Hand-over after the visit to a supplier of transfer units, who sells to builders of carton and packaging machines.

They want a rodless pneumatic cylinder that moves a load and carries it without a separate guide. Their units have no room for a piston rod, and their customers won't align rails. They expect 400 a year. Strokes are cut to order; quote on 700 mm.

**Work**
- At least 800 N of push at 6 bar. Supply is filtered air, 1 to 8 bar.
- 900 N down on the load face, with 60 N m pitch and 16 N m roll about the cylinder's centre line.
- Speed up to 1 m/s. At 6 bar it must stop at both ends without outside shock absorbers: the full load from 0.4 m/s, 8 kg from 1 m/s.
- Held at its ends only, it may sag 0.5 mm under the full load.

**Room**
- At most 1,050 mm long, 105 mm wide and 120 mm high. At most 10 kg.
- -10 to 80 °C, with carton dust falling on it.

**Fits**
- One G1/4 port at each end, both on the machine side. The softness of the end stops is set from the opposite side, where the operator stands.
- Load face: three M8 threads in line, 55 mm apart.
- End faces: the customer's feet and flanges use four M6 screws on 82 x 34 mm. Feet must come off without opening the cylinder.
- Magnetic position switches anywhere along either long side.

**Money**
Works cost at or below 420 euro. We are a cylinder maker with machining and assembly of our own. Tooling money is short: a new mould must also serve the cylinder of half this thrust that follows next year, and a die must serve every stroke.

The designer's answer:

**What the loads come to**

Unloaded, seals and runners will take about 15% of the thrust, so 800 N at 6 bar needs 800 / 0.85 / 0.6 = 1,570 mm² of piston. The load face must carry 900 N, 60 N m and 16 N m, and I take them as acting together. The cylinder spans between its feet, so the barrel is also a beam.

**Two small bores instead of one**

One bore would need 44.7 mm, so the next common size, 50 mm. But a single piston can turn in its bore, so only the slot's sides would resist roll. At the top of the slot, 33 mm from the axis, 16 N m would rub the web sideways with 485 N.

Two bores of 32 mm give 1,608 mm² and 965 N at 6 bar. Two of 25 mm give only 589 N. Set 48 mm apart, the pistons turn 16 N m of roll into 333 N up on one and down on the other. Each bore is also the half-thrust cylinder, so the moulded pieces serve both.

**Getting the push out of the barrel**

A magnetic coupling needs no slot, but its carriage surrounds a thin, free-standing tube. Two stainless tubes of 35 x 32 mm, 950 mm between supports and sharing 900 N, sag 1.8 mm.

I choose slotted bores in one aluminium profile, 93 x 49 mm. Its second moment is about 645,000 mm⁴, so it sags 900 x 950³ / (48 x 70,000 x 645,000) = 0.36 mm. The same section in steel would weigh 17.8 kg; in 6063 it weighs 6.1 kg.

The slot makes each bore an open C. At 8 bar the side is pushed out by 25.6 N per millimetre of length, 20.5 mm from the middle of the 9 mm floor. That bends the floor by 6 x 25.6 x 20.5 / 9² = 39 MPa, or 58 at the cushion seals' 12 bar. 6063-T6 yields at about 170.

**Closing a slot that something drives through**

A 3.2 mm web runs in each 5 mm slot. An inner steel band, 9 x 0.2 mm, is pressed by the air onto two sloping lands. An outer one, 19.5 x 0.15 mm, keeps dust out. At the carriage the inner band dips 6.25 mm under the yoke and the outer one rises 9 mm over its floor. Both bend at 80 mm radius, which costs 200,000 x 0.2 / 160 = 250 MPa in the inner band and 188 MPa in the outer. The inner band is flat again at 75 mm from the carriage's middle, just before the lip seal at 75.5 mm.

Both bands are magnetic chromium steel, so rubber magnet strips beside the slot hold them when there is no pressure. Acetal supports carry the bands past the web, and an acetal scraper frame, pressed down by an O-ring, lays the outer band back and wipes it.

**Pistons that are also the guide**

A profiled rail would guide better, but it adds height, a machined seat and costly bought parts. The cost aim decides against it. Instead, each piston has two acetal skirts 38 mm long, centred 56 mm either side of the middle. The worst skirt carries (450 + 333) / 2 + 30,000 / 112 = 660 N, or 0.55 MPa over 38 x 31.8 mm.

Skirts of 31.8 mm leave 0.2 mm in the bore. From 20 to 80 °C acetal outgrows aluminium by 0.17 mm, which leaves 0.03 mm.

Acetal alone would creep under the bending, so a 12 mm aluminium axle joins the two ends of each piston. At its pin it sees 660 x 28 = 18.5 N m, or 125 MPa. Thrust goes from the piston into the axle's end and through two 5 mm spring pins into the yoke.

**Making two carriages agree**

Each yoke holds a slide on two milled ledges, clamped by four M6 cross screws, so the slide tops lie in one plane. A 19 mm bridge plate joins them. Its 6.6 mm holes round M6 screws let it settle to the true distance between the bores.

**Heads: air one side, adjustment the other**

One 8 mm gallery feeds both bores from the G1/4 port, so the plate is not pushed askew. At 1 m/s its air moves at 1,608 / 50 = 32 m/s. The port and the cushion needle lie on opposite sides, so the heads are a left and a right piece.

A 14 mm cone enters a one-way seal in the piston 26 mm before the end. The air trapped in both bores then leaves past a single needle. A pin keeps the needle captive at four turns open. The piston lands on a rubber washer.

The four corner screws have long heads that end flush and are tapped M6, so feet come off without undoing the head.

**How 400 a year are made**

- The barrel is extruded, so one die serves every stroke. It is then sawn, slotted, tapped, sized and anodised. The yokes are extruded and milled.
- Heads, slides, plate and band locks are milled. At 400 of each hand, a casting die for the heads would not pay.
- Piston ends, supports and scrapers are moulded in acetal with draft. Skirts and seal grooves are turned afterwards, and axle bores reamed, because they need closer fits.
- Axles, cones, needles and corner screws are turned. Band clamps are punched. The bands are cut from hardened strip, and the inner one's edges are ground.

Seals, O-rings, spring pins, magnets, magnet strip and common screws are bought. There are no cables on board; switches clip to the side rails and read a magnet in each yoke.

**Building and opening it**

Each piston is built on the bench with its yoke and inner band and slid in from the barrel's end. Each head comes up 2 mm low, so that the bands pass over its O-rings, and is then raised and pushed home. The inner bands are levered taut and locked. Outer bands, scrapers, slides and plate follow from above. The plate is tightened with both pistons against one head.

For service, outer bands and scrapers come out once plate, slides and band clamps are off. Pistons need a head off.

**Check against the brief**

- Push, 800 N at 6 bar: 965 N in theory, about 820 N after friction. The margin is thin; to be tested. The full load and moments press the skirts with 1,320 N; greased acetal, at 0.1, then takes 132 N and leaves the seals 33, so the bores may have to grow.
- Load and moments: on paper the skirts carry them at 0.55 MPa and the axle at 125, half its yield. But 6061-T6 tires at about 95, so the axle must be calculated for the load's swings or made of steel. The skirts need grease: at 0.4 m/s they reach 0.22 MPa m/s, twice dry acetal's limit. The yokes, the screwed joints and skirt wear are to be tested.
- Speed, 1 m/s: to be tested.
- End stops at 6 bar: to be tested. With the full load from 0.4 m/s, the mean cushion pressure is (965 + 7.5 J / 0.026 m) / 1,300 mm² = 9.6 bar, against seals rated at 12. At 8 bar the same sum gives 12.1, so heavy loads then need less speed or outside absorbers. At 6 bar, 8 kg from 1 m/s brings 5 J and 8.9 bar. The peaks are still to be calculated.
- Sag, 0.5 mm: met, 0.36 mm for the barrel between free supports.
- Size: met, 950 x 94 x 108.5 mm against 1,050 x 105 x 120.
- Mass, 10 kg: not shown. The estimate of 9.1 kg needs adding up piece by piece.
- Supply, 1 to 8 bar: barrel strength is met, 58 against 170 MPa; leakage and starting at 1 bar are to be tested. Thrust is then 161 N, which limits the load to a figure not yet set.
- -10 to 80 °C: the skirts keep 0.03 mm if the acetal chosen grows as reckoned. Seal friction in the cold is to be tested, and so is band tension: at 80 °C the barrel outgrows the steel bands by 888 x 60 x 0.000013 = 0.7 mm, and in the cold they slacken. The stretch pulls an inner band with 240 N and an outer one with 460, for which the grip of locks and clamps has to be worked out.
- Carton dust: to be tested.
- Ports, adjustment side, M8 threads and the M6 pattern for feet: met. Undoing a foot's screw also turns its corner screw the loosening way, so whether the lock washers hold is to be tested.
- Switches along both sides: rails and magnets are there; switching is to be tested.
- Strokes to order and tooling: met. Barrel and bands are cut to length, and each moulded piece belongs to one bore.
- Works cost, 420 euro: not costed. Leaving out the rail, one barrel die and shared moulds serve it.

Two weak spots stay open, and the buyer must say what hold and tilt he needs. The bands leak slightly, so shutting the ports does not hold a position. The skirts have 0.2 to 0.32 mm of play, which the load face shows as tilt.

design.py (build123d, millimetres) builds the pieces and their assembly, and ends with product, the parts list, where each made piece names the folder of its shop programs. Its other words: bodies: what moves as one, the first standing still; joins: how the copies of a body hold; joints: a tree, each at 0 in the pose drawn; holds_by: the pair that keeps a setting, or hand, or load; flexible: thin and springy; stops: copies that meet at the end of a range; order: each copy with the way it comes from, and how far; show: about six seconds of the product at work; stands: false if it is held, hung or bolted down; mounted: what a wall, door or bench holds; bends: pressed aside as the other moves; carries: the load of its use; yearly: how many are made in a year; spec: the ratings, loads, sizes and flows of such a product; drives: what moves each axis; tools: tool points with their payload; tolerances: datums, sizes and fits that matter, by piece. Part 1 of 2:

FILE: design.py
"""Twin-bore rodless air cylinder, 2 x 32 mm bore, 700 mm stroke.

x runs along the stroke. Heights of pieces are measured from the plane of the two bore axes.
Carriage pieces have their origin on their bore's axis, in the middle of the carriage;
heads have theirs in the face that meets the barrel.
"""
from math import cos, hypot, pi, radians, sqrt, tan

from build123d import *


# Cylinder
BORE = 32
BORE_PITCH = 48
STROKE = 700
DEAD_LENGTH = 250
AXIS_HEIGHT = 26
CARRIAGE_X = 17
PRESSURE, TOP_PRESSURE = 6, 8  # bar
RATED_LOAD, RATED_PITCH = 900, 60  # N, N m
BORES = (-BORE_PITCH / 2, BORE_PITCH / 2)
DRAFT, MOULD_ROUND = 0.5, 0.8
EDGE_BREAK = 0.3

# Heads
HEAD_T = 31
HEAD_W = 94
HEAD_TOP = 27
HEAD_BEVEL_TOP, HEAD_BEVEL_BOTTOM, HEAD_ROUND = 5.5, 2.5, 4
CORNER_SCREW_Y, CORNER_SCREW_Z, CORNER_HOLE = 41, 17, 6.4
CENTRE_SCREW_Y, CENTRE_SCREW_Z, CENTRE_HOLE = 5.5, 18, 5.3
CORNER_SCREWS = [(y * CORNER_SCREW_Y, z * CORNER_SCREW_Z) for y in (-1, 1) for z in (-1, 1)]
CENTRE_SCREWS = [(y * CENTRE_SCREW_Y, CENTRE_SCREW_Z) for y in (-1, 1)]
RECESS_R, RECESS_DEPTH = 7.5, 7
T_SLOT_W, T_SLOT_H, T_NECK = 16, 3, 6
GUIDE_W, GUIDE_H, SPIGOT_RELIEF = 9.2, 1, 0.15  # centres the inner band under the T-slot
HOOK_X, HOOK_HOLE, HOOK_PIT_D, HOOK_PIT_DEPTH = 27, 2.5, 5, 2  # a pin through the band's end levers it taut
POCKET_L, POCKET_W, POCKET_R = 10.5, 33, 3
SPIGOT_D, SPIGOT_L, SPIGOT_CHAMFER = 31.8, 8, 0.8  # its play takes up the error in the bores' pitch
RING_ID, RING_CORD = 26.5, 3  # stretched by 3%, and squeezed by 11 to 27% at the limits of size and pitch
RING_ROOT_D, RING_GROOVE_W, RING_LAND = 27.3, 4, 1.5
SOCKET_D, SOCKET_DEPTH, SOCKET_DRILL, REAM_SHORT = 12, 9, 11.8, 0.5
PORT_D, PORT_PITCH, PORT_DRILL = 13.157, 1.337, 11.8  # G1/4, ISO 228-1
PORT_X, PORT_THREAD, PORT_DEPTH = 16, 12, 14.5  # on the far side
GALLERY_D, GALLERY_PAST = 8, 2  # joins the port to both cones
NEEDLE_X, NEEDLE_Z = 6, -7
THROTTLE_D, THROTTLE_Y = 2.5, 16  # from each spigot's face into the cushion gallery
VENT_W, VENT_DEPTH, VENT_R = 3, 1.2, 13  # leads the air round the bumper
CUSHION_GALLERY_D, CUSHION_GALLERY_Z, CUSHION_GALLERY_END = 5, -8.5, -12
SEAT_D, SEAT_Y, SEAT_PAST = 3, -19, 0.5
DRAIN_DEPTH = 17  # the near socket's hole runs on into the needle's chamber
NEEDLE_MOUTH_D, NEEDLE_MOUTH_DEPTH = 6.2, 7.2
NEEDLE_LEAD_D, NEEDLE_LEAD_ANGLE = 6, 60  # leads the O-ring into its bore
NEEDLE_BORE, NEEDLE_BORE_DRILL, NEEDLE_BORE_DEPTH = 5.5, 5.3, 12.8
NEEDLE_THREAD, NEEDLE_PITCH, CHAMBER_D, NEEDLE_TAP_DEPTH = 5, 0.5, 4.5, 18.5  # behind the O-ring's bore
PLUG_D, PLUG_PITCH, PLUG_L, PLUG_SOCKET, PLUG_TAP_DEPTH, PLUG_SUNK = 6, 1, 6, 3, 8.5, 1  # parallel thread
DRILL_POINT = 140

# Corner screws: their long heads are tapped M6 for the foot brackets or flanges
SLEEVE_D, SLEEVE_CHAMFER, SLEEVE_SOCKET = 10, 0.5, 6
SLEEVE_L, SLEEVE_HOLE, SOCKET_HEX_DEPTH, SOCKET_PILOT, SOCKET_PILOT_DEPTH = 19, 10.3, 4, 6.1, 5
MOUNT_THREAD, MOUNT_THREAD_DEPTH, MOUNT_DRILL_DEPTH = 6, 13.5, 15.5
CORNER_THREAD, CORNER_L, CORNER_THREAD_L, CORNER_CHAMFER = 6, 27, 20, 0.7

# Barrel
BARREL_L = STROKE + DEAD_LENGTH - 2 * HEAD_T
BARREL_W, BARREL_TOP, BARREL_BOTTOM = 93, 24, -25
BARREL_BEVEL_TOP, BARREL_BEVEL_BOTTOM, BARREL_ROUND = 5, 3, 4
RAIL_W, RAIL_GROOVE_W, RAIL_DEPTH, RAIL_UNDERCUT = 23, 3, 2, 1.5
VEE_W, VEE_DEPTH = 3.5, 1.5
DOVETAIL_W, DOVETAIL_DEPTH, DOVETAIL_UNDERCUT = 12, 4, 2  # for mid supports
SLOT_W = 5
SLOT_BRIDGE = 2.5  # shuts each slot in the die and is milled out
STRIP_W, STRIP_H, STRIP_Y = 3, 6, 5.8
STRIP_GROOVE_W, STRIP_GROOVE_H = 3.4, 6.2
DIE_RADIUS = 0.4
BORE_LEAD, BORE_STOCK = 1, 0.5
BORE_OVERSIZE = 0.05  # the bores are sized last, and so much over that anodising brings them to the middle of H9
M6_CORE, M6_THREAD_DEPTH = 5, 17
M5_CORE, M5_THREAD_DEPTH = 4.2, 12

# Bands: flat strips, bowed elastically where they pass the carriage
BAND_R = 80  # bends the inner band by 250 MPa and the outer one by 190
OUTER_W, OUTER_HALF = 19.5, BARREL_L / 2 + 10
OUTER_T, OUTER_LIFT, OUTER_TOE, OUTER_RAMP = 0.15, 9, 76, 13
INNER_W, INNER_HALF, INNER_END_R = 9, BARREL_L / 2 + HEAD_T - 1, 2
INNER_T, INNER_DIP, INNER_TOE, INNER_RAMP = 0.2, 6.25, 66.5, 12
BEVEL_ANGLE, BAND_SEAT_W = 4, 9.4
BEVEL_RISE = (INNER_W - SLOT_W) / 2 * tan(radians(BEVEL_ANGLE))
BAND_SEAT_Z = sqrt(BORE**2 - BAND_SEAT_W**2) / 2
SLOT_FOOT = BAND_SEAT_Z + (BAND_SEAT_W - SLOT_W) / 2 * tan(radians(BEVEL_ANGLE))
INNER_Z = SLOT_FOOT - INNER_T
RING_FLAT_Z = INNER_Z - (BORE - RING_ROOT_D) / 2

# Band clamps, and the locks
CLAMP_L, CLAMP_W, CLAMP_T, CLAMP_R, CLAMP_EDGE_R = 10, 32, 1.5, 3.5, 1
RIB_L, RIB_W, RIB_H, RIB_R = 12, 2.5, 0.7, 1
CLAMP_SCREW_X, CLAMP_SCREW_Y, CLAMP_HOLE = 5, 11.5, 3.2
M3_CORE, M3_THREAD_DEPTH, M3_DRILL_DEPTH = 2.5, 5.5, 7
LOCK_L, LOCK_W, LOCK_FLANGE, LOCK_RIB, LOCK_H = 19, 15, 2.5, 5.6, 6
LOCK_X, LOCK_SCREWS, LOCK_SCREW_L = 20.5, (-6, 0), 6
LOCK_NOTCH_W, LOCK_NOTCH_DEPTH = 3, 5

# Cushion cone, bumper and all of the needle but its hole
CONE_D, CONE_L, CONE_NOSE_D, CONE_NOSE_L = 14, 34, 12, 3
CONE_SHANK_D, CONE_SHANK_L, CONE_CHAMFER = 12.04, 8.5, 0.5
BUMPER_ID, BUMPER_D, BUMPER_T, CONE_NECK_D = 13, 24, 2, 13.3
NEEDLE_L, NEEDLE_HEAD_L, NEEDLE_SHANK_D, NEEDLE_SHANK_END = 27.5, 2.2, 5.4, 10
NEEDLE_WAIST_D, NEEDLE_WAIST_END = 3.2, 6.5
NEEDLE_RING_AT, NEEDLE_RING_ROOT, NEEDLE_RING_W, NEEDLE_RING_ID, NEEDLE_RING_CORD = 8.25, 3.9, 1.5, 3.8, 1
NEEDLE_RELIEF_D, NEEDLE_THREAD_START, NEEDLE_THREAD_END = 4.2, 11.5, 15.2
NEEDLE_STEM_D, NEEDLE_TIP_D, NEEDLE_TIP_L = 3.6, 2, 3.2
NEEDLE_SLOT_W, NEEDLE_SLOT_DEPTH, NEEDLE_CHAMFER = 1, 1.2, 0.3
NEEDLE_OPEN, NEEDLE_TURNS = 2, 4  # turns open as set, and wide open against the stop pin
NEEDLE_SHUT_AT = NEEDLE_L - NEEDLE_TIP_L * (SEAT_D - NEEDLE_TIP_D) / (NEEDLE_STEM_D - NEEDLE_TIP_D)
NEEDLE_Y = SEAT_Y - NEEDLE_SHUT_AT - NEEDLE_OPEN * NEEDLE_PITCH
# A spring pin lies across the needle's waist and keeps it captive; the barrel's end covers the pin
STOP_PIN_D, STOP_PIN_L, STOP_PIN_SUNK, STOP_HOLE_DEPTH = 2, 10, 0.5, 11
STOP_PIN_Y = SEAT_Y - NEEDLE_SHUT_AT - NEEDLE_TURNS * NEEDLE_PITCH + NEEDLE_WAIST_END - STOP_PIN_D / 2
STOP_PIN_Z = NEEDLE_Z - NEEDLE_SHANK_D / 2

# Piston ends, and the axle that lines two of them up and takes their thrust and bending to the pins
PISTON_HALF = DEAD_LENGTH / 2 - HEAD_T - SPIGOT_L - BUMPER_T
PISTON_D, PISTON_WALL, PISTON_CHAMFER, PISTON_STOCK = 31.8, 2.5, 0.5, 0.4  # the skirt's play lets acetal grow to 80 C
COLLAR_D, COLLAR_L = 27, 2.5
LIP_GROOVE_D, LIP_GROOVE_W, LIP_SEAL_H = 24, 6, 5.5
SHOULDER_X = PISTON_HALF - COLLAR_L - LIP_GROOVE_W
SHOULDER_T, SKIRT_END = 3, 37
MOUTH_D, MOUTH_L = 17, 1.7
FACE_SLOT_W, FACE_SLOT_DEPTH = 2, 0.8  # leads the air from the cushion seal past the bumper, so that the piston starts with its full area
CUSHION_GROOVE_D, CUSHION_GROOVE_W, CUSHION_SEAL_H = 20, 5, 4.6
WELL_D, WELL_X, WELL_TUBE_D = 15.2, 50, 20
TONGUE_D, TONGUE_W, TONGUE_END = 17.6, 16.7, 4
AXLE_D, AXLE_HALF, AXLE_CHAMFER = 11.97, 47, 0.7
AXLE_BORE, AXLE_DRILL, AXLE_CORE = 12, 11.8, 11.5
PISTON_RIB, RAMP_RIB, RIB_ANGLES = 2, 3, (-150, -90, -35, 35, 90, 150)
BAND_WAY_W, BAND_PLAY, FLAT_END = 10, 0.5, 33
PIN_D, PIN_L, PIN_X = 5, 28, 28  # ISO 8752, as driven in
LIP_SQUEEZE = 0.4

# Yokes
YOKE_L, YOKE_W, CHANNEL_W = 164, 28, 22.5
CHEEK_TOP, CHEEK_BOTTOM = 53.5, 31
LEDGE_Z, LEDGE_GAP = 35, 20.5  # the slide seats on two ledges, and the outer band passes between them
NOTCH_W, NOTCH_DEPTH = 7, 13
CROSS_X, CROSS_Z, CROSS_HOLE = (-68, -34, 34, 68), 43.5, 6.4
FLOOR_W, FLOOR_BOTTOM, FLOOR_STEP, FLOOR_HALF, FLOOR_R = 25, 26, 29, 36.5, 5.5
WEB_T, YOKE_ROUND = 3.2, 0.8
CHANNEL_STOCK = 0.6  # channel and ledges are milled to the slide after extrusion
FORK_HALF, FORK_R, FORK_GAP, FORK_BOTTOM = 36, 14.8, 17, -8
ROOF_Z, ROOF_W, ROOF_EAVE = 11.2, 8.6, 6.5
CATCH_X, CATCH_D, CATCH_DEPTH = 25, 6, 1
MAGNET_D, MAGNET_T, MAGNET_POCKET_D, MAGNET_Y = 8, 3, 8.1, 11

# Band supports
SUPPORT_NOSE, SUPPORT_FIN, SUPPORT_PLAY = 52, 3, 0.05
SADDLE_W, SADDLE_END = 14, 18
SHOE_W, SHOE_END = 8, 22
BARB_H, BARB_RAMP, BARB_PLAY = 0.6, 3, 0.3

# Scraper frames and the ring that presses each of them down
SCRAPER_TIP, SCRAPER_LIP_W, SCRAPER_RIM, SCRAPER_RIM_H, SCRAPER_LIP_R = 92.5, 24, 2.9, 2, 1.5
SCRAPER_FRONT, SCRAPER_CORNER = 84.5, 2.4
SCRAPER_L, SCRAPER_W, SCRAPER_R = 172, 33.5, 3
SCRAPER_PLAY, SCRAPER_END_PLAY = 0.2, 0.3  # lets the frame shrink to -10 C
SCRAPER_TAIL, SCRAPER_SOLE_T, SCRAPER_RIB, SCRAPER_FLOAT = 73, 2.8, 2, 0.6
FRAME_CORD, FRAME_Z, FRAME_PRESS = 5, 28.2, 0.3
SCRAPER_BED = FRAME_Z - FRAME_CORD / 2 + FRAME_PRESS

# Slides and bridge plate
SLIDE_L, SLIDE_W, SLIDE_TOP, SLIDE_CHAMFER = 166, 22.4, 63.5, 1.5
CROSS_SLOT_X, CROSS_SLOT_W, CROSS_SLOT_DEPTH = 68, 9, 9
SLIDE_THREAD_DEPTH, SLIDE_DRILL_DEPTH = 14, 17
PLATE_L, PLATE_W, PLATE_T, PLATE_CHAMFER = 164, 66, 19, 0.8
PLATE_HOLE_X, LOAD_THREAD, LOAD_CORE, LOAD_SINK = 55, 8, 6.8, 9.4
PLATE_HOLE, COUNTERBORE_D, COUNTERBORE_DEPTH, COUNTERBORE_SINK = 6.6, 12, 7, 13
PLATE_SCREWS = [(x * PLATE_HOLE_X, y) for x in (-1, 1) for y in BORES]
LOAD_HOLES = [(x * PLATE_HOLE_X, 0) for x in (-1, 0, 1)]

# Standard parts
CAP_HEADS = {5: (8.5, 5, 4), 6: (10, 6, 5)}  # ISO 4762: head diameter, height, socket
LOCK_WASHERS = {5: (5.3, 9, 0.6), 6: (6.4, 10, 0.7)}  # serrated safety washers, pressed flat: bore, outside, thickness
NUT_AF, NUT_T = 10, 5.2  # ISO 4032 M6
SLEEVE_SEAT = HEAD_T - SLEEVE_L - LOCK_WASHERS[CORNER_THREAD][2]  # the corner screws end flush with the end face

UP = (Align.CENTER, Align.CENTER, Align.MIN)
DOWN = (Align.CENTER, Align.CENTER, Align.MAX)


def mirrored(half):
    """A symmetric outline from the points of its right half."""
    return half + [(-u, v) for u, v in reversed(half) if u]


def turned(profile, axis=Axis.Z):
    """A body of revolution from (radius, height) points."""
    with BuildPart() as body:
        with BuildSketch(Plane.XZ):
            Polygon(*(profile if axis == Axis.Z else [(h, r) for r, h in profile]), align=None)
        revolve(axis=axis)
    return body.part


def drilled(d, depth, point=DRILL_POINT):
    """The room that a drill leaves below z = 0; depth is that of its full diameter."""
    return turned([(0, 0), (d / 2, 0), (d / 2, -depth), (0, -depth - d / 2 / tan(radians(point / 2)))])


def bevelled_outline(width, bottom, top, bevel_bottom, bevel_top):
    y = width / 2
    return mirrored([(y - bevel_bottom, bottom), (y, bottom + bevel_bottom), (y, top - bevel_top), (y - bevel_top, top)])


def band_corners(half, z, rise, toe, ramp):
    """Corners of a band's underside: level at z, and bowed by rise between the two toes."""
    heel = toe - abs(rise) / tan(radians(ramp))
    return [(-half, z), (-toe, z), (-heel, z + rise), (heel, z + rise), (toe, z), (half, z)]


INNER_PATH = band_corners(INNER_HALF, INNER_Z, -INNER_DIP, INNER_TOE, INNER_RAMP)
OUTER_PATH = band_corners(OUTER_HALF, BARREL_TOP, OUTER_LIFT, OUTER_TOE, OUTER_RAMP)


def beside_band(path, low, high, start, end):
    """The strip between two heights above a band's underside, from start to end along x."""
    with BuildSketch() as strip:
        with BuildLine():
            for lift in (low, high):
                FilletPolyline(*[(x, z + lift) for x, z in path], radius=BAND_R)
            for x, z in (path[0], path[-1]):
                Line((x, z + low), (x, z + high))
        make_face()
        with Locations(((start + end) / 2, 0)):
            Rectangle(end - start, 4 * BORE, mode=Mode.INTERSECT)
    return strip.sketch


def bore_section():
    """A bore ends at the top in two sloping lands for the inner band, with the slot's foot between them."""
    with BuildSketch() as bore:
        with BuildLine():
            ThreePointArc((-BAND_SEAT_W / 2, BAND_SEAT_Z), (0, -BORE / 2), (BAND_SEAT_W / 2, BAND_SEAT_Z))
            Polyline(*mirrored([(BAND_SEAT_W / 2, BAND_SEAT_Z), (SLOT_W / 2, SLOT_FOOT)]))
        make_face()
    return bore.sketch


def barrel_section(as_extruded=False):
    side, rail = BARREL_W / 2, RAIL_W / 2
    floor, bore = side - RAIL_DEPTH, bore_section()
    with BuildSketch() as section:
        Polygon(*bevelled_outline(BARREL_W, BARREL_BOTTOM, BARREL_TOP, BARREL_BEVEL_BOTTOM, BARREL_BEVEL_TOP), align=None)
        fillet(section.vertices(), BARREL_ROUND)
        # Two grooves in each side leave a dovetail rail for switch brackets
        for y in (-1, 1):
            for z in (-1, 1):
                groove = [(side, rail), (side, rail + RAIL_GROOVE_W), (floor, rail + RAIL_GROOVE_W - RAIL_UNDERCUT), (floor, rail - RAIL_UNDERCUT)]
                Polygon(*[(y * u, z * v) for u, v in groove][::y * z], align=None, mode=Mode.SUBTRACT)
        Polygon(*mirrored([(0, BARREL_TOP - VEE_DEPTH), (VEE_W / 2, BARREL_TOP)]), align=None, mode=Mode.SUBTRACT)
        Polygon(*mirrored([(DOVETAIL_W / 2, BARREL_BOTTOM), (DOVETAIL_W / 2 + DOVETAIL_UNDERCUT, BARREL_BOTTOM + DOVETAIL_DEPTH)]), align=None, mode=Mode.SUBTRACT)
        fillet([v for v in section.vertices() if rail - RAIL_UNDERCUT - 0.1 < abs(v.Y) < rail + RAIL_GROOVE_W + 0.1 or abs(v.X) < DOVETAIL_W], DIE_RADIUS)
        with Locations(*[(y, 0) for y in BORES]):
            add(scale(bore, 1 - BORE_STOCK / BORE, about=(0, 0, 0), mode=Mode.PRIVATE) if as_extruded else bore, mode=Mode.SUBTRACT)
            with Locations((0, BARREL_TOP)):
                Rectangle(SLOT_W, BARREL_TOP - SLOT_FOOT - SLOT_BRIDGE * as_extruded, align=(Align.CENTER, Align.MAX), mode=Mode.SUBTRACT)
            with Locations((-STRIP_Y, BARREL_TOP), (STRIP_Y, BARREL_TOP)):
                Rectangle(STRIP_GROOVE_W, STRIP_GROOVE_H, align=(Align.CENTER, Align.MAX), mode=Mode.SUBTRACT)
        # Screw channels at the taps' core sizes
        with Locations(*CORNER_SCREWS):
            Circle(M6_CORE / 2, mode=Mode.SUBTRACT)
        with Locations(*CENTRE_SCREWS):
            Circle(M5_CORE / 2, mode=Mode.SUBTRACT)
    return section.sketch


def make_barrel():
    section = Plane.YZ * barrel_section()
    lead_in = turned([(0, 0), (BORE / 2 + BORE_LEAD, 0), (0, -BORE / 2 - BORE_LEAD)])
    with BuildPart() as barrel:
        extrude(section, amount=BARREL_L / 2, both=True)
        for end in (-1, 1):
            face = Plane((end * BARREL_L / 2, 0, 0), x_dir=(0, end, 0), z_dir=(end, 0, 0))
            with Locations(face):
                with Locations(*CORNER_SCREWS):
                    Cylinder(6 / 2, M6_THREAD_DEPTH, align=DOWN, mode=Mode.SUBTRACT)
                with Locations(*CENTRE_SCREWS):
                    Cylinder(5 / 2, M5_THREAD_DEPTH, align=DOWN, mode=Mode.SUBTRACT)
                with Locations(*[(y, 0) for y in BORES]):
                    add(lead_in, mode=Mode.SUBTRACT)
    return barrel.part


def vent_end(bore_y):
    """Where the shallow groove from a throttle hole ends on its spigot's face."""
    dy = (THROTTLE_Y if bore_y > 0 else -THROTTLE_Y) - bore_y
    return bore_y + dy * VENT_R / hypot(dy, NEEDLE_Z), NEEDLE_Z * VENT_R / hypot(dy, NEEDLE_Z)


def make_right_head():
    side = HEAD_W / 2
    rim = SPIGOT_D / 2
    spigot = turned([(0, 0), (rim, 0), (rim, SPIGOT_CHAMFER - SPIGOT_L), (rim - SPIGOT_CHAMFER, -SPIGOT_L), (0, -SPIGOT_L)], Axis.X)
    feed, gallery = drilled(GALLERY_D, SPIGOT_L + PORT_X + GALLERY_PAST), drilled(GALLERY_D, side + BORE_PITCH / 2 + GALLERY_PAST)
    throttle, port = drilled(THROTTLE_D, SPIGOT_L + NEEDLE_X), drilled(PORT_DRILL, PORT_DEPTH)
    cushion_gallery, seat = drilled(CUSHION_GALLERY_D, side - CUSHION_GALLERY_END), drilled(SEAT_D, side + CUSHION_GALLERY_END + SEAT_PAST)
    needle_hole, stop_hole = drilled(NEEDLE_BORE_DRILL, NEEDLE_BORE_DEPTH + REAM_SHORT), drilled(STOP_PIN_D, STOP_HOLE_DEPTH)
    lead_in, clamp_hole = drilled(NEEDLE_LEAD_D, NEEDLE_MOUTH_DEPTH, NEEDLE_LEAD_ANGLE), drilled(M3_CORE, M3_DRILL_DEPTH)
    spigot_face = Plane((-SPIGOT_L, 0, 0), x_dir=(0, -1, 0), z_dir=(-1, 0, 0))
    with BuildPart() as head:
        with BuildSketch(Plane.YZ) as outline:
            Polygon(*bevelled_outline(HEAD_W, -AXIS_HEIGHT, HEAD_TOP, HEAD_BEVEL_BOTTOM, HEAD_BEVEL_TOP), align=None)
            fillet(outline.vertices(), HEAD_ROUND)
        extrude(amount=HEAD_T)
        chamfer(head.edges().group_by(Axis.X)[-1], EDGE_BREAK)
        # Spigots; the O-ring groove has a flat under the inner band, so that the squeeze is even
        with Locations(*[(0, y, 0) for y in BORES]):
            add(spigot)
        with BuildSketch(Plane.YZ.offset(-RING_LAND)):
            with Locations(*[(y, 0) for y in BORES]):
                Circle(RING_ROOT_D / 2)
            with Locations((0, RING_FLAT_Z)):
                Rectangle(HEAD_W, BORE, align=(Align.CENTER, Align.MIN), mode=Mode.SUBTRACT)
        roots = extrude(amount=-RING_GROOVE_W, mode=Mode.PRIVATE)
        with Locations((-RING_LAND - RING_GROOVE_W / 2, 0, 0)):
            Box(RING_GROOVE_W, HEAD_W, 2 * BORE, mode=Mode.SUBTRACT)
        add(roots)
        # Screw holes and the open recesses of their heads
        with BuildSketch(Plane.YZ):
            with Locations(*CORNER_SCREWS):
                Circle(CORNER_HOLE / 2)
            with Locations(*CENTRE_SCREWS):
                Circle(CENTRE_HOLE / 2)
        extrude(amount=HEAD_T, mode=Mode.SUBTRACT)
        with BuildSketch(Plane.YZ.offset(HEAD_T)):
            for y, z in CORNER_SCREWS:
                with Locations((y + RECESS_R * (1 if y > 0 else -1), z + RECESS_R * (1 if z > 0 else -1))):
                    RectangleRounded(4 * RECESS_R, 4 * RECESS_R, RECESS_R)
            with Locations(*[(y, z + RECESS_R) for y, z in CENTRE_SCREWS]):
                SlotCenterToCenter(2 * RECESS_R, 2 * RECESS_R, rotation=90)
        extrude(amount=-RECESS_DEPTH, mode=Mode.SUBTRACT)
        with BuildSketch(Plane.YZ.offset(SLEEVE_SEAT)):
            with Locations(*CORNER_SCREWS):
                Circle(SLEEVE_HOLE / 2)
        extrude(amount=HEAD_T, mode=Mode.SUBTRACT)
        # Guides for the inner bands, T-slots for their locks, pockets for the outer bands' clamps
        with BuildSketch(Plane.YZ.offset(-SPIGOT_L)):
            with Locations(*[(y, INNER_Z) for y in BORES]):
                Rectangle(GUIDE_W, GUIDE_H, align=(Align.CENTER, Align.MIN))
                Rectangle(T_NECK, HEAD_TOP, align=(Align.CENTER, Align.MIN))
                with Locations((0, GUIDE_H)):
                    Rectangle(T_SLOT_W, T_SLOT_H, align=(Align.CENTER, Align.MIN))
        extrude(amount=SPIGOT_L + HEAD_T, mode=Mode.SUBTRACT)
        with BuildSketch(Plane.XY.offset(INNER_Z)):
            with Locations(*[(-SPIGOT_L / 2, y) for y in BORES]):
                SlotCenterToCenter(SPIGOT_L, GUIDE_W)
        extrude(amount=-SPIGOT_RELIEF, mode=Mode.SUBTRACT)
        with Locations(*[(HOOK_X, y, INNER_Z) for y in BORES]):
            Cylinder(HOOK_PIT_D / 2, HOOK_PIT_DEPTH, align=DOWN, mode=Mode.SUBTRACT)
        with BuildSketch(Plane.XY.offset(BARREL_TOP)):
            with Locations(*[(0, y) for y in BORES]):
                RectangleRounded(2 * POCKET_L, POCKET_W, POCKET_R)
        extrude(amount=HEAD_TOP - BARREL_TOP, mode=Mode.SUBTRACT)
        with Locations(*[(CLAMP_SCREW_X, y + k * CLAMP_SCREW_Y, BARREL_TOP) for y in BORES for k in (-1, 1)]):
            Cylinder(3 / 2, M3_THREAD_DEPTH, align=DOWN, mode=Mode.SUBTRACT)
            add(clamp_hole, mode=Mode.SUBTRACT)
        # Main air way: port, gallery, and a feed to each cone's socket
        with Locations(Plane((PORT_X, side, 0), z_dir=(0, 1, 0))):
            Cylinder(PORT_D / 2, PORT_THREAD, align=DOWN, mode=Mode.SUBTRACT)
            add([port, gallery], mode=Mode.SUBTRACT)
        with Locations(spigot_face):
            with Locations(*[(y, 0) for y in BORES]):
                Cylinder(SOCKET_D / 2, SOCKET_DEPTH, align=DOWN, mode=Mode.SUBTRACT)
                Cylinder(SOCKET_DRILL / 2, SOCKET_DEPTH + REAM_SHORT, align=DOWN, mode=Mode.SUBTRACT)
                add(feed, mode=Mode.SUBTRACT)
            with Locations((-THROTTLE_Y, NEEDLE_Z), (THROTTLE_Y, NEEDLE_Z)):
                add(throttle, mode=Mode.SUBTRACT)
        # Cushion air way: throttle holes, their gallery, the needle's seat, and its chamber, which drains into the near feed
        with BuildSketch(spigot_face):
            for y, throttle_y in zip(BORES, (-THROTTLE_Y, THROTTLE_Y)):
                SlotArc(Edge.make_line((throttle_y, NEEDLE_Z), vent_end(y)), VENT_W)
        extrude(amount=-VENT_DEPTH, mode=Mode.SUBTRACT)
        with Locations(Plane((NEEDLE_X, side, CUSHION_GALLERY_Z), z_dir=(0, 1, 0))):
            Cylinder(PLUG_D / 2, PLUG_TAP_DEPTH, align=DOWN, mode=Mode.SUBTRACT)
            add(cushion_gallery, mode=Mode.SUBTRACT)
        with Locations(Plane((NEEDLE_X, -side, NEEDLE_Z), z_dir=(0, -1, 0))):
            Cylinder(NEEDLE_MOUTH_D / 2, NEEDLE_MOUTH_DEPTH, align=DOWN, mode=Mode.SUBTRACT)
            Cylinder(NEEDLE_BORE / 2, NEEDLE_BORE_DEPTH, align=DOWN, mode=Mode.SUBTRACT)
            Cylinder(NEEDLE_THREAD / 2, NEEDLE_TAP_DEPTH, align=DOWN, mode=Mode.SUBTRACT)
            Cylinder(CHAMBER_D / 2, side + SEAT_Y, align=DOWN, mode=Mode.SUBTRACT)
            add([lead_in, needle_hole, seat], mode=Mode.SUBTRACT)
        with Locations(Plane((-SPIGOT_L, BORES[0], 0), z_dir=(-1, 0, 0))):
            Cylinder(SOCKET_DRILL / 2, DRAIN_DEPTH, align=DOWN, mode=Mode.SUBTRACT)
        with Locations(Plane((0, STOP_PIN_Y, STOP_PIN_Z), z_dir=(-1, 0, 0))):
            add(stop_hole, mode=Mode.SUBTRACT)
    return head.part


def make_left_head():
    right = make_right_head()
    with BuildPart() as head:
        add(mirror(right, Plane.YZ, mode=Mode.PRIVATE))
    return head.part


def make_corner_screw():
    """Its head stands on z = 0 and its shank points down."""
    head, shank = SLEEVE_D / 2, CORNER_THREAD / 2
    pilot, core = drilled(SOCKET_PILOT, SOCKET_PILOT_DEPTH), drilled(M6_CORE, MOUNT_DRILL_DEPTH)
    with BuildPart() as screw:
        with BuildSketch(Plane.XZ):
            Polygon((0, -CORNER_L), (shank - CORNER_CHAMFER, -CORNER_L), (shank, CORNER_CHAMFER - CORNER_L), (shank, 0), (head, 0),
                    (head, SLEEVE_L - SLEEVE_CHAMFER), (head - SLEEVE_CHAMFER, SLEEVE_L), (0, SLEEVE_L), align=None)
        revolve(axis=Axis.Z)
        with Locations((0, 0, SLEEVE_L)):
            Cylinder(MOUNT_THREAD / 2, MOUNT_THREAD_DEPTH, align=DOWN, mode=Mode.SUBTRACT)
            add([pilot, core], mode=Mode.SUBTRACT)
        with BuildSketch(Plane.XY.offset(SLEEVE_L)):
            RegularPolygon(SLEEVE_SOCKET / 2, 6, major_radius=False)
        extrude(amount=-SOCKET_HEX_DEPTH, mode=Mode.SUBTRACT)
    return screw.part


def make_cushion_cone():
    """Its shoulder lies on z = 0 and its nose points up. The bumper sits in the neck above the shoulder."""
    hole, shank, neck, body = GALLERY_D / 2, CONE_SHANK_D / 2, CONE_NECK_D / 2, CONE_D / 2
    with BuildPart() as cone:
        with BuildSketch(Plane.XZ):
            Polygon((hole, -CONE_SHANK_L), (shank - CONE_CHAMFER, -CONE_SHANK_L), (shank, CONE_CHAMFER - CONE_SHANK_L), (shank, 0), (neck, 0),
                    (neck, BUMPER_T), (body, BUMPER_T), (body, CONE_L - CONE_NOSE_L), (CONE_NOSE_D / 2, CONE_L), (hole, CONE_L), align=None)
        revolve(axis=Axis.Z)
    return cone.part


def make_cushion_needle():
    """Its slotted end lies on z = 0 and its tip points down. The O-ring is nearer the slot than the thread, and so never passes a thread."""
    thread, shank, stem, c = NEEDLE_THREAD / 2, NEEDLE_SHANK_D / 2, NEEDLE_STEM_D / 2, NEEDLE_CHAMFER
    grooves = [(NEEDLE_WAIST_D, NEEDLE_HEAD_L, NEEDLE_WAIST_END), (NEEDLE_RING_ROOT, NEEDLE_RING_AT - NEEDLE_RING_W / 2, NEEDLE_RING_AT + NEEDLE_RING_W / 2),
               (NEEDLE_RELIEF_D, NEEDLE_SHANK_END, NEEDLE_THREAD_START)]
    with BuildPart() as needle:
        with BuildSketch(Plane.XZ):
            Polygon((0, -NEEDLE_L), (NEEDLE_TIP_D / 2, -NEEDLE_L), (stem, NEEDLE_TIP_L - NEEDLE_L), (stem, -NEEDLE_THREAD_END), (thread - c, -NEEDLE_THREAD_END),
                    (thread, c - NEEDLE_THREAD_END), (thread, -NEEDLE_SHANK_END), (shank, -NEEDLE_SHANK_END), (shank, -c), (shank - c, 0), (0, 0), align=None)
            for root, start, end in grooves:
                with Locations((root / 2, -start)):
                    Rectangle(shank, end - start, align=(Align.MIN, Align.MAX), mode=Mode.SUBTRACT)
        revolve(axis=Axis.Z)
        Box(2 * NEEDLE_THREAD, NEEDLE_SLOT_W, NEEDLE_SLOT_DEPTH, align=DOWN, mode=Mode.SUBTRACT)
    return needle.part


def yoke_section(as_extruded=False):
    with BuildSketch() as section:
        # Fork round the piston's tongue, web through the slot, channel for the slide
        Circle(FORK_R)
        with Locations((0, FORK_BOTTOM)):
            Rectangle(BORE, BORE, align=(Align.CENTER, Align.MAX), mode=Mode.SUBTRACT)
        Rectangle(WEB_T, FLOOR_BOTTOM, align=(Align.CENTER, Align.MIN))
        Polygon(*mirrored([(FORK_GAP / 2, FORK_BOTTOM), (FORK_GAP / 2, ROOF_EAVE), (ROOF_W / 2, ROOF_Z)]), align=None, mode=Mode.SUBTRACT)
        Polygon(*mirrored([(FLOOR_W / 2, FLOOR_BOTTOM), (FLOOR_W / 2, FLOOR_STEP), (YOKE_W / 2, CHEEK_BOTTOM), (YOKE_W / 2, CHEEK_TOP)]), align=None)
        with Locations((0, CHEEK_BOTTOM)):
            Rectangle(LEDGE_GAP, BORE, align=(Align.CENTER, Align.MIN), mode=Mode.SUBTRACT)
        with Locations((0, LEDGE_Z + CHANNEL_STOCK / 2 * as_extruded)):
            Rectangle(CHANNEL_W - CHANNEL_STOCK * as_extruded, BORE, align=(Align.CENTER, Align.MIN), mode=Mode.SUBTRACT)
        corners = [v for v in section.vertices() if v.Y < FORK_BOTTOM + 0.1 or FLOOR_BOTTOM - 0.1 < v.Y < FLOOR_BOTTOM + 0.1 or v.Y > CHEEK_TOP - 0.1 and abs(v.X) > CHANNEL_W / 2 + 0.1]
        fillet(corners, YOKE_ROUND)
        chamfer([v for v in section.vertices() if v.Y > CHEEK_TOP - 0.1 and abs(v.X) < CHANNEL_W / 2 + 0.1], YOKE_ROUND + CHANNEL_STOCK / 2 * as_extruded)
        fillet([v for v in section.vertices() if abs(v.X) < WEB_T and ROOF_Z < v.Y < BORE / 2], DIE_RADIUS)
    return section.sketch


def make_yoke():
    section = Plane.YZ * yoke_section()
    with BuildPart() as yoke:
        extrude(section, amount=YOKE_L / 2, both=True)
        # Beyond the fork only the cheeks are left, and the outer band rises between them
        for end in (-1, 1):
            with Locations((end * (FORK_HALF + YOKE_L / 2), 0, FLOOR_BOTTOM)):
                Box(YOKE_L, BORE, 2 * BORE, align=DOWN, mode=Mode.SUBTRACT)
            with BuildSketch(Plane.XY.offset(FLOOR_BOTTOM)):
                with Locations((end * (FLOOR_HALF + YOKE_L / 2), 0)):
                    RectangleRounded(YOKE_L, LEDGE_GAP, FLOOR_R)
            extrude(amount=CHEEK_BOTTOM - FLOOR_BOTTOM, mode=Mode.SUBTRACT)
            with Locations((end * CATCH_X, 0, ROOF_Z)):
                Cylinder(CATCH_D / 2, CATCH_DEPTH, align=UP, mode=Mode.SUBTRACT)
        with BuildSketch(Plane.XZ):
            with Locations(*[(x, CROSS_Z) for x in CROSS_X]):
                Circle(CROSS_HOLE / 2)
            with Locations((-PIN_X, 0), (PIN_X, 0)):
                Circle(PIN_D / 2)
            with Locations((0, CHEEK_TOP)):
                SlotOverall(2 * NOTCH_DEPTH, NOTCH_W, rotation=90)
        extrude(amount=BORE, both=True, mode=Mode.SUBTRACT)
        with Locations(Plane.XZ.offset(MAGNET_Y)):
            Cylinder(MAGNET_POCKET_D / 2, FORK_R, align=UP, mode=Mode.SUBTRACT)
    return yoke.part


def piston_moulding():
    """The piston end as it leaves the mould, along x, with stock on the faces that are turned."""
    slope, stock = tan(radians(DRAFT)), PISTON_STOCK
    floor, seat, face = SHOULDER_X - SHOULDER_T, AXLE_HALF - stock / 2, PISTON_HALF + stock
    outside, inside, tube, tongue = (PISTON_D + stock) / 2, PISTON_D / 2 - PISTON_WALL, WELL_TUBE_D / 2, TONGUE_D / 2
    collar, groove, mouth = ((d + stock) / 2 for d in (COLLAR_D, LIP_GROOVE_D, MOUTH_D - 2 * stock))
    groove_end, step = PISTON_HALF - COLLAR_L, PISTON_HALF - MOUTH_L - CUSHION_GROOVE_W + stock / 2
    taper = (floor - SKIRT_END) * slope
    band_way = Plane.XZ * beside_band(INNER_PATH, -BAND_PLAY, BORE, FLAT_END, PISTON_HALF)
    with BuildPart() as piston:
        with BuildSketch(Plane.XZ) as profile:
            Polygon((seat, 0), (WELL_X, 0), (WELL_X, WELL_D / 2), (step, WELL_D / 2 + (step - WELL_X) * slope), (step, mouth), (face, mouth + 2 * (face - step) * slope),
                    (face, collar), (groove_end - stock / 2, collar), (groove_end - stock, groove), (SHOULDER_X + stock, groove),
                    (SHOULDER_X + stock / 2, outside + (SHOULDER_X + stock - SKIRT_END) * slope), (SKIRT_END, outside), (SKIRT_END, inside), (floor, inside - taper),
                    (floor, tube + (floor - WELL_X) * slope), (WELL_X, tube), (seat, tongue), (TONGUE_END, tongue - (seat - TONGUE_END) * slope),
                    (TONGUE_END, AXLE_CORE / 2), (seat, AXLE_CORE / 2 - (seat - TONGUE_END) * slope), align=None)
            fillet([v for v in profile.vertices() if round(v.X, 3) == floor or round(v.X, 3) in (seat, WELL_X) and 0 < v.Y < tongue - 1], MOULD_ROUND)
        revolve(axis=Axis.X)
        # A slot across the face keeps the mouth open while the piston lies on its bumper
        with BuildSketch(Plane.YZ.offset(PISTON_HALF - FACE_SLOT_DEPTH)):
            Rectangle(BORE, FACE_SLOT_W)
        extrude(amount=FACE_SLOT_DEPTH + stock, taper=-2 * DRAFT, mode=Mode.SUBTRACT)
        # The skirt is open on top for the inner band
        with BuildSketch(Plane.XY.offset(tube + 1)):
            Polygon(*[(x, y) for y, x in mirrored([(BAND_WAY_W / 2, floor), (BAND_WAY_W / 2 + taper, SKIRT_END)])], align=None)
        extrude(amount=tube, mode=Mode.SUBTRACT)
        # Ribs carry the skirt on tongue and cushion well; the top one is the inner band's ramp
        for angle, thickness, reach in [*[(a, PISTON_RIB, inside + 1) for a in RIB_ANGLES], (0, RAMP_RIB, PISTON_D / 2 - 1)]:
            with BuildSketch(Plane.XY.rotated((angle, 0, 0)).offset(tongue - 0.5)):
                Polygon(*[(x, y) for y, x in mirrored([(thickness / 2, floor + 1), (thickness / 2 - taper - slope, SKIRT_END)])], align=None)
            extrude(amount=reach - tongue + 0.5)
        extrude(band_way, amount=BAND_WAY_W / 2, both=True, mode=Mode.SUBTRACT)
        # The tongue has a flat on each side for the fork
        for y in (-1, 1):
            with BuildSketch(Plane.XY):
                Polygon(*[(0, y * (TONGUE_W / 2 - FORK_HALF * slope)), (FORK_HALF, y * TONGUE_W / 2), (FORK_HALF, y * tube * 2), (0, y * tube * 2)][::y], align=None)
            extrude(amount=tube, both=True, mode=Mode.SUBTRACT)
        top = INNER_Z - INNER_DIP - BAND_PLAY
        with BuildSketch(Plane.XZ):
            Polygon((0, top - FLAT_END * slope), (FLAT_END, top), (FLAT_END, BORE), (0, BORE), align=None)
        extrude(amount=BAND_WAY_W / 2, both=True, mode=Mode.SUBTRACT)
    return piston.part


def make_piston_end():
    skirt, collar, mouth, c = PISTON_D / 2, COLLAR_D / 2, MOUTH_D / 2, PISTON_CHAMFER
    groove_end, cushion_end = PISTON_HALF - COLLAR_L, PISTON_HALF - MOUTH_L - CUSHION_GROOVE_W
    moulding = piston_moulding()
    axle_bore = turned([(0, TONGUE_END), (AXLE_BORE / 2 + c, TONGUE_END), (AXLE_BORE / 2, TONGUE_END + c), (AXLE_BORE / 2, AXLE_HALF - REAM_SHORT),
                        (AXLE_DRILL / 2, AXLE_HALF - REAM_SHORT), (AXLE_DRILL / 2, AXLE_HALF), (0, AXLE_HALF)], Axis.X)
    turned_shape = turned([(0, 0), (skirt, 0), (skirt, SHOULDER_X - c), (skirt - c, SHOULDER_X), (LIP_GROOVE_D / 2, SHOULDER_X), (LIP_GROOVE_D / 2, groove_end),
                           (collar, groove_end), (collar, PISTON_HALF - c), (collar - c, PISTON_HALF), (mouth, PISTON_HALF), (mouth, PISTON_HALF - MOUTH_L),
                           (CUSHION_GROOVE_D / 2, PISTON_HALF - MOUTH_L), (CUSHION_GROOVE_D / 2, cushion_end), (0, cushion_end)], Axis.X)
    with BuildPart() as piston:
        add(moulding)
        add(turned_shape, mode=Mode.INTERSECT)
        add(axle_bore, mode=Mode.SUBTRACT)
        with BuildSketch(Plane.XZ):
            with Locations((PIN_X, 0)):
                Circle(PIN_D / 2)
        extrude(amount=TONGUE_W, both=True, mode=Mode.SUBTRACT)
    return piston.part


def make_piston_axle():
    """Its ends bottom in the two piston ends, inside their skirts."""
    with BuildPart() as axle:
        Cylinder(AXLE_D / 2, 2 * AXLE_HALF, rotation=(0, 90, 0))
        chamfer(axle.edges().filter_by(GeomType.CIRCLE), AXLE_CHAMFER)
        with BuildSketch(Plane.XZ):
            with Locations((-PIN_X, 0), (PIN_X, 0)):
                Circle(PIN_D / 2)
        extrude(amount=AXLE_D, both=True, mode=Mode.SUBTRACT)
    return axle.part


def make_band_support():
    """A wedge that clips over the end of the web: its saddle lifts the outer band, its shoe holds the inner one down."""
    back, under = FLOOR_HALF + SUPPORT_PLAY, INNER_T + SUPPORT_PLAY
    catch = CATCH_X + sqrt(CATCH_D**2 - SUPPORT_FIN**2) / 2 - BARB_PLAY
    below_outer = beside_band(OUTER_PATH, -BORE, -SUPPORT_PLAY, SADDLE_END, SUPPORT_NOSE)
    above_inner = beside_band(INNER_PATH, under, BORE, SHOE_END, SUPPORT_NOSE)
    sag = (SUPPORT_NOSE - back - 1) * tan(radians(OUTER_RAMP))
    with BuildSketch() as saddle:
        Polygon((SADDLE_END, CHEEK_BOTTOM), (back + 1, CHEEK_BOTTOM), (SUPPORT_NOSE, CHEEK_BOTTOM - sag), (SUPPORT_NOSE, CHEEK_TOP), (SADDLE_END, CHEEK_TOP), align=None)
        add(below_outer, mode=Mode.INTERSECT)
    with BuildSketch() as shoe:
        Polygon((SHOE_END, 0), (SUPPORT_NOSE, 0), (SUPPORT_NOSE, ROOF_Z + sag), (back + 1, ROOF_Z), (SHOE_END, ROOF_Z), align=None)
        add(above_inner, mode=Mode.INTERSECT)
    with BuildPart() as support:
        with BuildSketch(Plane.XZ):
            Polygon((back, ROOF_Z), (back + 1, ROOF_Z), (SUPPORT_NOSE, ROOF_Z + sag), (SUPPORT_NOSE, CHEEK_BOTTOM - sag), (back + 1, CHEEK_BOTTOM), (back, CHEEK_BOTTOM), align=None)
            add([saddle.sketch, shoe.sketch])
            Polygon((catch - BARB_RAMP - BARB_H, ROOF_Z - BARB_H), (catch, ROOF_Z - BARB_H), (catch, ROOF_Z + BARB_H), (catch - BARB_H, ROOF_Z + BARB_H), (catch - BARB_RAMP - BARB_H, ROOF_Z), align=None)
        extrude(amount=SUPPORT_FIN / 2, both=True)
        flank = Plane.XZ.offset(SUPPORT_FIN / 2)
        extrude(flank * saddle.sketch, amount=(SADDLE_W - SUPPORT_FIN) / 2, dir=flank.z_dir, taper=2 * DRAFT)
        extrude(flank * shoe.sketch, amount=(SHOE_W - SUPPORT_FIN) / 2, dir=flank.z_dir)
        mirror(about=Plane.XZ)
    return support.part


def make_scraper():
    """A frame that floats round the yoke. Its rails wipe the barrel, its lips lay the outer band back and wipe it, and the O-ring lies on both."""
    sole, bed, top = BARREL_TOP, SCRAPER_BED, LEDGE_Z - SCRAPER_FLOAT
    back, tail_w, rim = YOKE_L / 2 + SCRAPER_END_PLAY, LEDGE_GAP - 2 * SCRAPER_PLAY, SCRAPER_TIP - SCRAPER_RIM
    band_room = Plane.XZ * beside_band(OUTER_PATH, -BORE, OUTER_T, SCRAPER_TAIL - 1, SCRAPER_TIP + 1)
    with BuildPart() as scraper:
        with BuildSketch(Plane.XY.offset(sole)) as lip:
            with Locations((back, 0)):
                Rectangle(SCRAPER_TIP - back, SCRAPER_LIP_W, align=(Align.MIN, Align.CENTER))
            fillet(lip.vertices().group_by(Axis.X)[-1], SCRAPER_LIP_R)
        extrude(amount=bed + SCRAPER_RIM_H - sole)
        with BuildSketch(Plane.XZ):
            Polygon((back, bed), (rim, bed), (rim, bed + SCRAPER_RIM_H), (back, bed + SCRAPER_RIM_H), align=None)
            Polygon((SCRAPER_TIP, bed), (SCRAPER_TIP, bed + SCRAPER_RIM_H), (SCRAPER_TIP - SCRAPER_RIM_H, bed + SCRAPER_RIM_H), align=None)
        extrude(amount=SCRAPER_LIP_W, both=True, mode=Mode.SUBTRACT)
        # Front wall across the cheeks' ends
        with BuildSketch(Plane.XY.offset(bed)) as wall:
            with Locations((back, 0)):
                Rectangle(SCRAPER_FRONT - back, SCRAPER_LIP_W, align=(Align.MIN, Align.CENTER))
            fillet(wall.vertices().group_by(Axis.X)[-1], SCRAPER_LIP_R)
        extrude(amount=top - bed, taper=2 * DRAFT)
        # Tail between the cheeks: a sole and two ribs
        with Locations((SCRAPER_TAIL, 0, sole)):
            Box(back + 1 - SCRAPER_TAIL, tail_w, SCRAPER_SOLE_T, align=(Align.MIN, Align.CENTER, Align.MIN))
        with BuildSketch(Plane.XY.offset(sole + SCRAPER_SOLE_T)):
            with Locations(*[(SCRAPER_TAIL, y * (tail_w - SCRAPER_RIB) / 2) for y in (-1, 1)]):
                Rectangle(back + 1 - SCRAPER_TAIL, SCRAPER_RIB, align=(Align.MIN, Align.CENTER))
        extrude(amount=top - sole - SCRAPER_SOLE_T, taper=2 * DRAFT)
        roots = scraper.edges().filter_by_position(Axis.Z, sole + SCRAPER_SOLE_T - 0.01, sole + SCRAPER_SOLE_T + 0.01)
        fillet([e for e in roots if abs(e.center().Y) < tail_w / 2 - 1 and e.center().X > SCRAPER_TAIL + 1], MOULD_ROUND)
        # Rails along both sides of the yoke
        with BuildSketch(Plane.XY.offset(sole)):
            RectangleRounded(SCRAPER_L, SCRAPER_W, SCRAPER_R)
            RectangleRounded(2 * back, YOKE_W + 2 * SCRAPER_PLAY, MOULD_ROUND / 2, mode=Mode.SUBTRACT)
            split(bisect_by=Plane.YZ)
        extrude(amount=bed - sole)
        extrude(band_room, amount=LEDGE_GAP / 2, both=True, mode=Mode.SUBTRACT)
        mirror(about=Plane.YZ)
    return scraper.part


def make_slide():
    screw_hole = drilled(M6_CORE, SLIDE_DRILL_DEPTH)
    with BuildPart() as slide:
        with Locations((0, 0, LEDGE_Z)):
            Box(SLIDE_L, SLIDE_W, SLIDE_TOP - LEDGE_Z, align=UP)
        chamfer(slide.edges().filter_by(Axis.Y).group_by(Axis.Z)[-1], SLIDE_CHAMFER)
        chamfer(slide.edges().group_by(Axis.Z)[0], EDGE_BREAK)
        for end in (-1, 1):
            with Locations((end * CROSS_SLOT_X, 0, SLIDE_TOP)):
                Box(CROSS_SLOT_W, YOKE_W, CROSS_SLOT_DEPTH, align=DOWN, mode=Mode.SUBTRACT)
            with Locations((end * PLATE_HOLE_X, 0, SLIDE_TOP)):
                Cylinder(6 / 2, SLIDE_THREAD_DEPTH, align=DOWN, mode=Mode.SUBTRACT)
                add(screw_hole, mode=Mode.SUBTRACT)
        with BuildSketch(Plane.XZ):
            with Locations(*[(x, CROSS_Z) for x in CROSS_X]):
                Circle(CROSS_HOLE / 2)
        extrude(amount=YOKE_W, both=True, mode=Mode.SUBTRACT)
    return slide.part


def make_bridge_plate():
    """Its top face lies on z = 0."""
    with BuildPart() as plate:
        Box(PLATE_L, PLATE_W, PLATE_T, align=DOWN)
        chamfer(plate.edges().group_by(Axis.Z)[-1], PLATE_CHAMFER)
        chamfer(plate.edges().group_by(Axis.Z)[0], EDGE_BREAK)
        with Locations(*PLATE_SCREWS):
            CounterBoreHole(PLATE_HOLE / 2, COUNTERBORE_D / 2, COUNTERBORE_DEPTH)
            CounterSinkHole(PLATE_HOLE / 2, COUNTERBORE_SINK / 2, counter_sink_angle=90)
        with Locations(*LOAD_HOLES):
            CounterSinkHole(LOAD_THREAD / 2, LOAD_SINK / 2, counter_sink_angle=90)
    return plate.part


def band(path, thickness, section):
    with BuildPart() as strip:
        with BuildLine(Plane.XZ) as line:
            FilletPolyline(*[(x, z + thickness / 2) for x, z in path], radius=BAND_R)
        with BuildSketch(Plane((path[0][0], 0, path[0][1]), x_dir=(0, 1, 0), z_dir=(1, 0, 0))):
            Polygon(*section, align=None)
        sweep(path=line.wire())
    return strip.part


def shifted(path):
    """A band's corners with the bow where the carriage stands."""
    return [path[0], *[(x + CARRIAGE_X, z) for x, z in path[1:-1]], path[-1]]


def make_inner_band():
    strip = band(shifted(INNER_PATH), INNER_T, mirrored([(INNER_W / 2, 0), (INNER_W / 2, INNER_T - BEVEL_RISE), (SLOT_W / 2, INNER_T)]))
    with BuildPart() as inner:
        add(strip)
        # Each end has round corners, to thread into its head, and a hole by which it is pulled taut
        with BuildSketch():
            Rectangle(2 * INNER_HALF + INNER_W, 2 * INNER_W)
            RectangleRounded(2 * INNER_HALF, INNER_W, INNER_END_R, mode=Mode.SUBTRACT)
            Rectangle(2 * (INNER_HALF - INNER_END_R), 2 * INNER_W, mode=Mode.SUBTRACT)
            with Locations(*[(end * (BARREL_L / 2 + HOOK_X), 0) for end in (-1, 1)]):
                Circle(HOOK_HOLE / 2)
        extrude(amount=BORE, mode=Mode.SUBTRACT)
    return inner.part


def make_outer_band():
    return band(shifted(OUTER_PATH), OUTER_T, mirrored([(OUTER_W / 2, 0), (OUTER_W / 2, OUTER_T)]))


def make_band_clamp():
    with BuildPart() as clamp:
        with BuildSketch() as outline:
            Rectangle(CLAMP_L, CLAMP_W)
            fillet(outline.vertices().group_by(Axis.X)[-1], CLAMP_R)
            fillet(outline.vertices().group_by(Axis.X)[0], CLAMP_EDGE_R)
            with Locations((0, -CLAMP_SCREW_Y), (0, CLAMP_SCREW_Y)):
                Circle(CLAMP_HOLE / 2, mode=Mode.SUBTRACT)
        extrude(amount=CLAMP_T)
        # A rib is embossed between the screws
        for z, mode in ((CLAMP_T, Mode.ADD), (0, Mode.SUBTRACT)):
            with BuildSketch(Plane.XY.offset(z)):
                RectangleRounded(RIB_W + 2 * RIB_H, RIB_L + 2 * RIB_H, RIB_R + RIB_H)
            extrude(amount=RIB_H, taper=45, mode=mode)
    return clamp.part


def make_band_lock():
    """Its two set screws stand on the inner band and jack the flange up against the T-slot's roof. The notch bares the band's hole."""
    with BuildPart() as lock:
        Box(LOCK_L, LOCK_W, LOCK_FLANGE, align=UP)
        Box(LOCK_L, LOCK_RIB, LOCK_H, align=UP)
        with Locations(*[(x, 0) for x in LOCK_SCREWS]):
            Hole(3 / 2)
        with BuildSketch():
            with Locations((LOCK_L / 2, 0)):
                SlotOverall(2 * LOCK_NOTCH_DEPTH, LOCK_NOTCH_W)
        extrude(amount=LOCK_H, mode=Mode.SUBTRACT)
    return lock.part

# Bought parts. Seals are drawn round and unsqueezed, also where the inner band flattens them

def make_cap_screw(d, length):
    head_d, head_h, socket = CAP_HEADS[d]
    with BuildPart() as screw:
        Cylinder(head_d / 2, head_h, align=UP)
        Cylinder(d / 2, length, align=DOWN)
        chamfer(screw.edges().group_by(Axis.Z)[0] + screw.edges().group_by(Axis.Z)[-1], 0.5)
        with BuildSketch(Plane.XY.offset(head_h)):
            RegularPolygon(socket / 2, 6, major_radius=False)
        extrude(amount=-0.55 * head_h, mode=Mode.SUBTRACT)
    return screw.part


def make_clamp_screw():
    """ISO 7380 M3 x 6"""
    with BuildPart() as screw:
        with BuildSketch(Plane.XZ):
            with BuildLine():
                Polyline((1.2, 1.65), (0, 1.65), (0, -6), (1.15, -6), (1.5, -5.65), (1.5, 0), (2.85, 0), (2.85, 0.3))
                RadiusArc((2.85, 0.3), (1.2, 1.65), -3)
            make_face()
        revolve(axis=Axis.Z)
        with BuildSketch(Plane.XY.offset(1.65)):
            RegularPolygon(1, 6, major_radius=False)
        extrude(amount=-1.1, mode=Mode.SUBTRACT)
    return screw.part


def make_headless_screw(d, length, socket):
    with BuildPart() as screw:
        Cylinder(d / 2, length, align=DOWN)
        chamfer(screw.edges().filter_by(GeomType.CIRCLE), 0.45)
        with BuildSketch():
            RegularPolygon(socket / 2, 6, major_radius=False)
        extrude(amount=-0.4 * length, mode=Mode.SUBTRACT)
    return screw.part


def make_nut():
    corner = NUT_AF / 2 / cos(pi / 6)
    blank = turned([(3, 0), (NUT_AF / 2, 0), (corner, 0.6), (corner, NUT_T - 0.6), (NUT_AF / 2, NUT_T), (3, NUT_T)])
    with BuildPart() as nut:
        with BuildSketch():
            RegularPolygon(NUT_AF / 2, 6, major_radius=False)
        extrude(amount=NUT_T)
        add(blank, mode=Mode.INTERSECT)
    return nut.part


def make_washer(inside, outside, thickness):
    with BuildPart() as washer:
        Cylinder(outside / 2, thickness, align=UP)
        Hole(inside / 2)
    return washer.part


def make_spring_pin(d, length):
    """ISO 8752, as driven in"""
    wall, slot = 0.2 * d, 0.12 * d
    with BuildPart() as pin:
        Cylinder(d / 2, length, align=DOWN)
        chamfer(pin.edges().filter_by(GeomType.CIRCLE), wall / 2)
        Hole(d / 2 - wall)
        Box(slot, d, length, align=(Align.CENTER, Align.MAX, Align.MAX), mode=Mode.SUBTRACT)
    return pin.part


def make_o_ring(inside, cord):
    with BuildPart() as ring:
        Torus((inside + cord) / 2, cord / 2)
    return ring.part


def make_frame_ring():
    """An O-ring, stretched round the scraper's two front walls and along the yoke's floor."""
    with BuildPart() as ring:
        with BuildSketch(mode=Mode.PRIVATE) as path:
            RectangleRounded(2 * SCRAPER_FRONT + FRAME_CORD, FLOOR_W + FRAME_CORD, SCRAPER_CORNER + FRAME_CORD / 2)
        with BuildSketch(Plane(path.wire() @ 0, z_dir=path.wire() % 0)):
            Circle(FRAME_CORD / 2)
        sweep(path=path.wire())
    return ring.part


def make_u_cup(inside, outside, height, lip_in, lip_out):
    """Its heel lies on z = 0 and its lips open upward; they stand out by lip_in and lip_out."""
    r, w = inside / 2, (outside - inside) / 2
    return turned([(r + 0.05 * w, 0), (r + 0.78 * w, 0), (r + 0.8 * w, 0.45 * height), (r + w + lip_out, 0.85 * height), (r + 0.9 * w, height), (r + 0.68 * w, height),
                   (r + 0.48 * w, 0.55 * height), (r + 0.3 * w, height), (r + 0.08 * w, height), (r - lip_in, 0.85 * height), (r + 0.05 * w, 0.45 * height)])


def make_switch_magnet():
    with BuildPart() as magnet:
        Cylinder(MAGNET_D / 2, MAGNET_T, align=UP)
        chamfer(magnet.edges().filter_by(GeomType.CIRCLE), 0.2)
    return magnet.part


def make_magnetic_strip():
    """Its north face is up."""
    with BuildPart() as strip:
        Box(BARREL_L, STRIP_W, STRIP_H)
    return strip.part


def pointing(at, way):
    """A place with the piece's z along way."""
    return Plane(at, z_dir=way).location


if __name__ == "__main__":
    axis = Pos(0, 0, AXIS_HEIGHT)
    # Near bore first, left end first. The pieces of the far yoke and of each left end are turned half round.
    yokes = [axis * Pos(CARRIAGE_X, y, 0) * Rot(0, 0, 180 * (y > 0)) for y in BORES]
    piston_ends = [axis * Pos(CARRIAGE_X, y, 0) * Rot(0, 0, 180 * (end < 0)) for y in BORES for end in (-1, 1)]
    ends = [axis * Pos(end * BARREL_L / 2, 0, 0) * Rot(0, 0, 180 * (end < 0)) for end in (-1, 1)]
    bore_ends = [axis * Pos(end * BARREL_L / 2, y, 0) * Rot(0, 0, 180 * (end < 0)) for y in BORES for end in (-1, 1)]
    outward, inward, near, far = (1, 0, 0), (-1, 0, 0), (0, -1, 0), (0, 1, 0)
    needle_x = [end * (BARREL_L / 2 + NEEDLE_X) for end in (-1, 1)]
    needles = [axis * pointing((x, NEEDLE_Y, NEEDLE_Z), near) for x in needle_x]
    plugs = [axis * pointing((x, HEAD_W / 2 - PLUG_SUNK, CUSHION_GALLERY_Z), far) for x in needle_x]
    stop_pins = [axis * Pos(end * (BARREL_L / 2 + STOP_PIN_SUNK), STOP_PIN_Y, STOP_PIN_Z) * Rot(0, -90 * end, 0) for end in (-1, 1)]
    # Beside each slot one strip has its north face up and the other its south face, so that their flux closes through both bands
    strips = [axis * Pos(0, y + k * STRIP_Y, BARREL_TOP - STRIP_GROOVE_H + STRIP_H / 2) * Rot(180 * (k > 0), 0, 0) for y in BORES for k in (-1, 1)]
    corner_seats = [end * pointing((SLEEVE_SEAT, y, z), outward) for end in ends for y, z in CORNER_SCREWS]
    centre_seats = [end * pointing((HEAD_T - RECESS_DEPTH, y, z), outward) for end in ends for y, z in CENTRE_SCREWS]
    cross_seats = [place * pointing((x, -YOKE_W / 2, CROSS_Z), near) for place in yokes for x in CROSS_X]
    clamps = [place * Pos(CLAMP_SCREW_X, 0, BARREL_TOP + OUTER_T) for place in bore_ends]
    plate = axis * Pos(CARRIAGE_X, 0, SLIDE_TOP + PLATE_T)
    plate_seats = [plate * Pos(x, y, -COUNTERBORE_DEPTH) for x, y in PLATE_SCREWS]
    on_washer = {d: Pos(0, 0, thickness) for d, (_, _, thickness) in LOCK_WASHERS.items()}

    inner_band, outer_band, strip = make_inner_band(), make_outer_band(), make_magnetic_strip()
    cone, needle, clamp, lock = make_cushion_cone(), make_cushion_needle(), make_band_clamp(), make_band_lock()
    yoke, piston_end, support, scraper, slide = make_yoke(), make_piston_end(), make_band_support(), make_scraper(), make_slide()
    lip_seal = make_u_cup(LIP_GROOVE_D, BORE, LIP_SEAL_H, LIP_SQUEEZE, LIP_SQUEEZE)
    cushion_seal = make_u_cup(CONE_D, CUSHION_GROOVE_D, CUSHION_SEAL_H, LIP_SQUEEZE, LIP_SQUEEZE)
    spigot_ring, needle_ring, frame_ring = make_o_ring(RING_ID, RING_CORD), make_o_ring(NEEDLE_RING_ID, NEEDLE_RING_CORD), make_frame_ring()
    bumper, magnet = make_washer(BUMPER_ID, BUMPER_D, BUMPER_T), make_switch_magnet()
    axle, pin, stop_pin = make_piston_axle(), make_spring_pin(PIN_D, PIN_L), make_spring_pin(STOP_PIN_D, STOP_PIN_L)
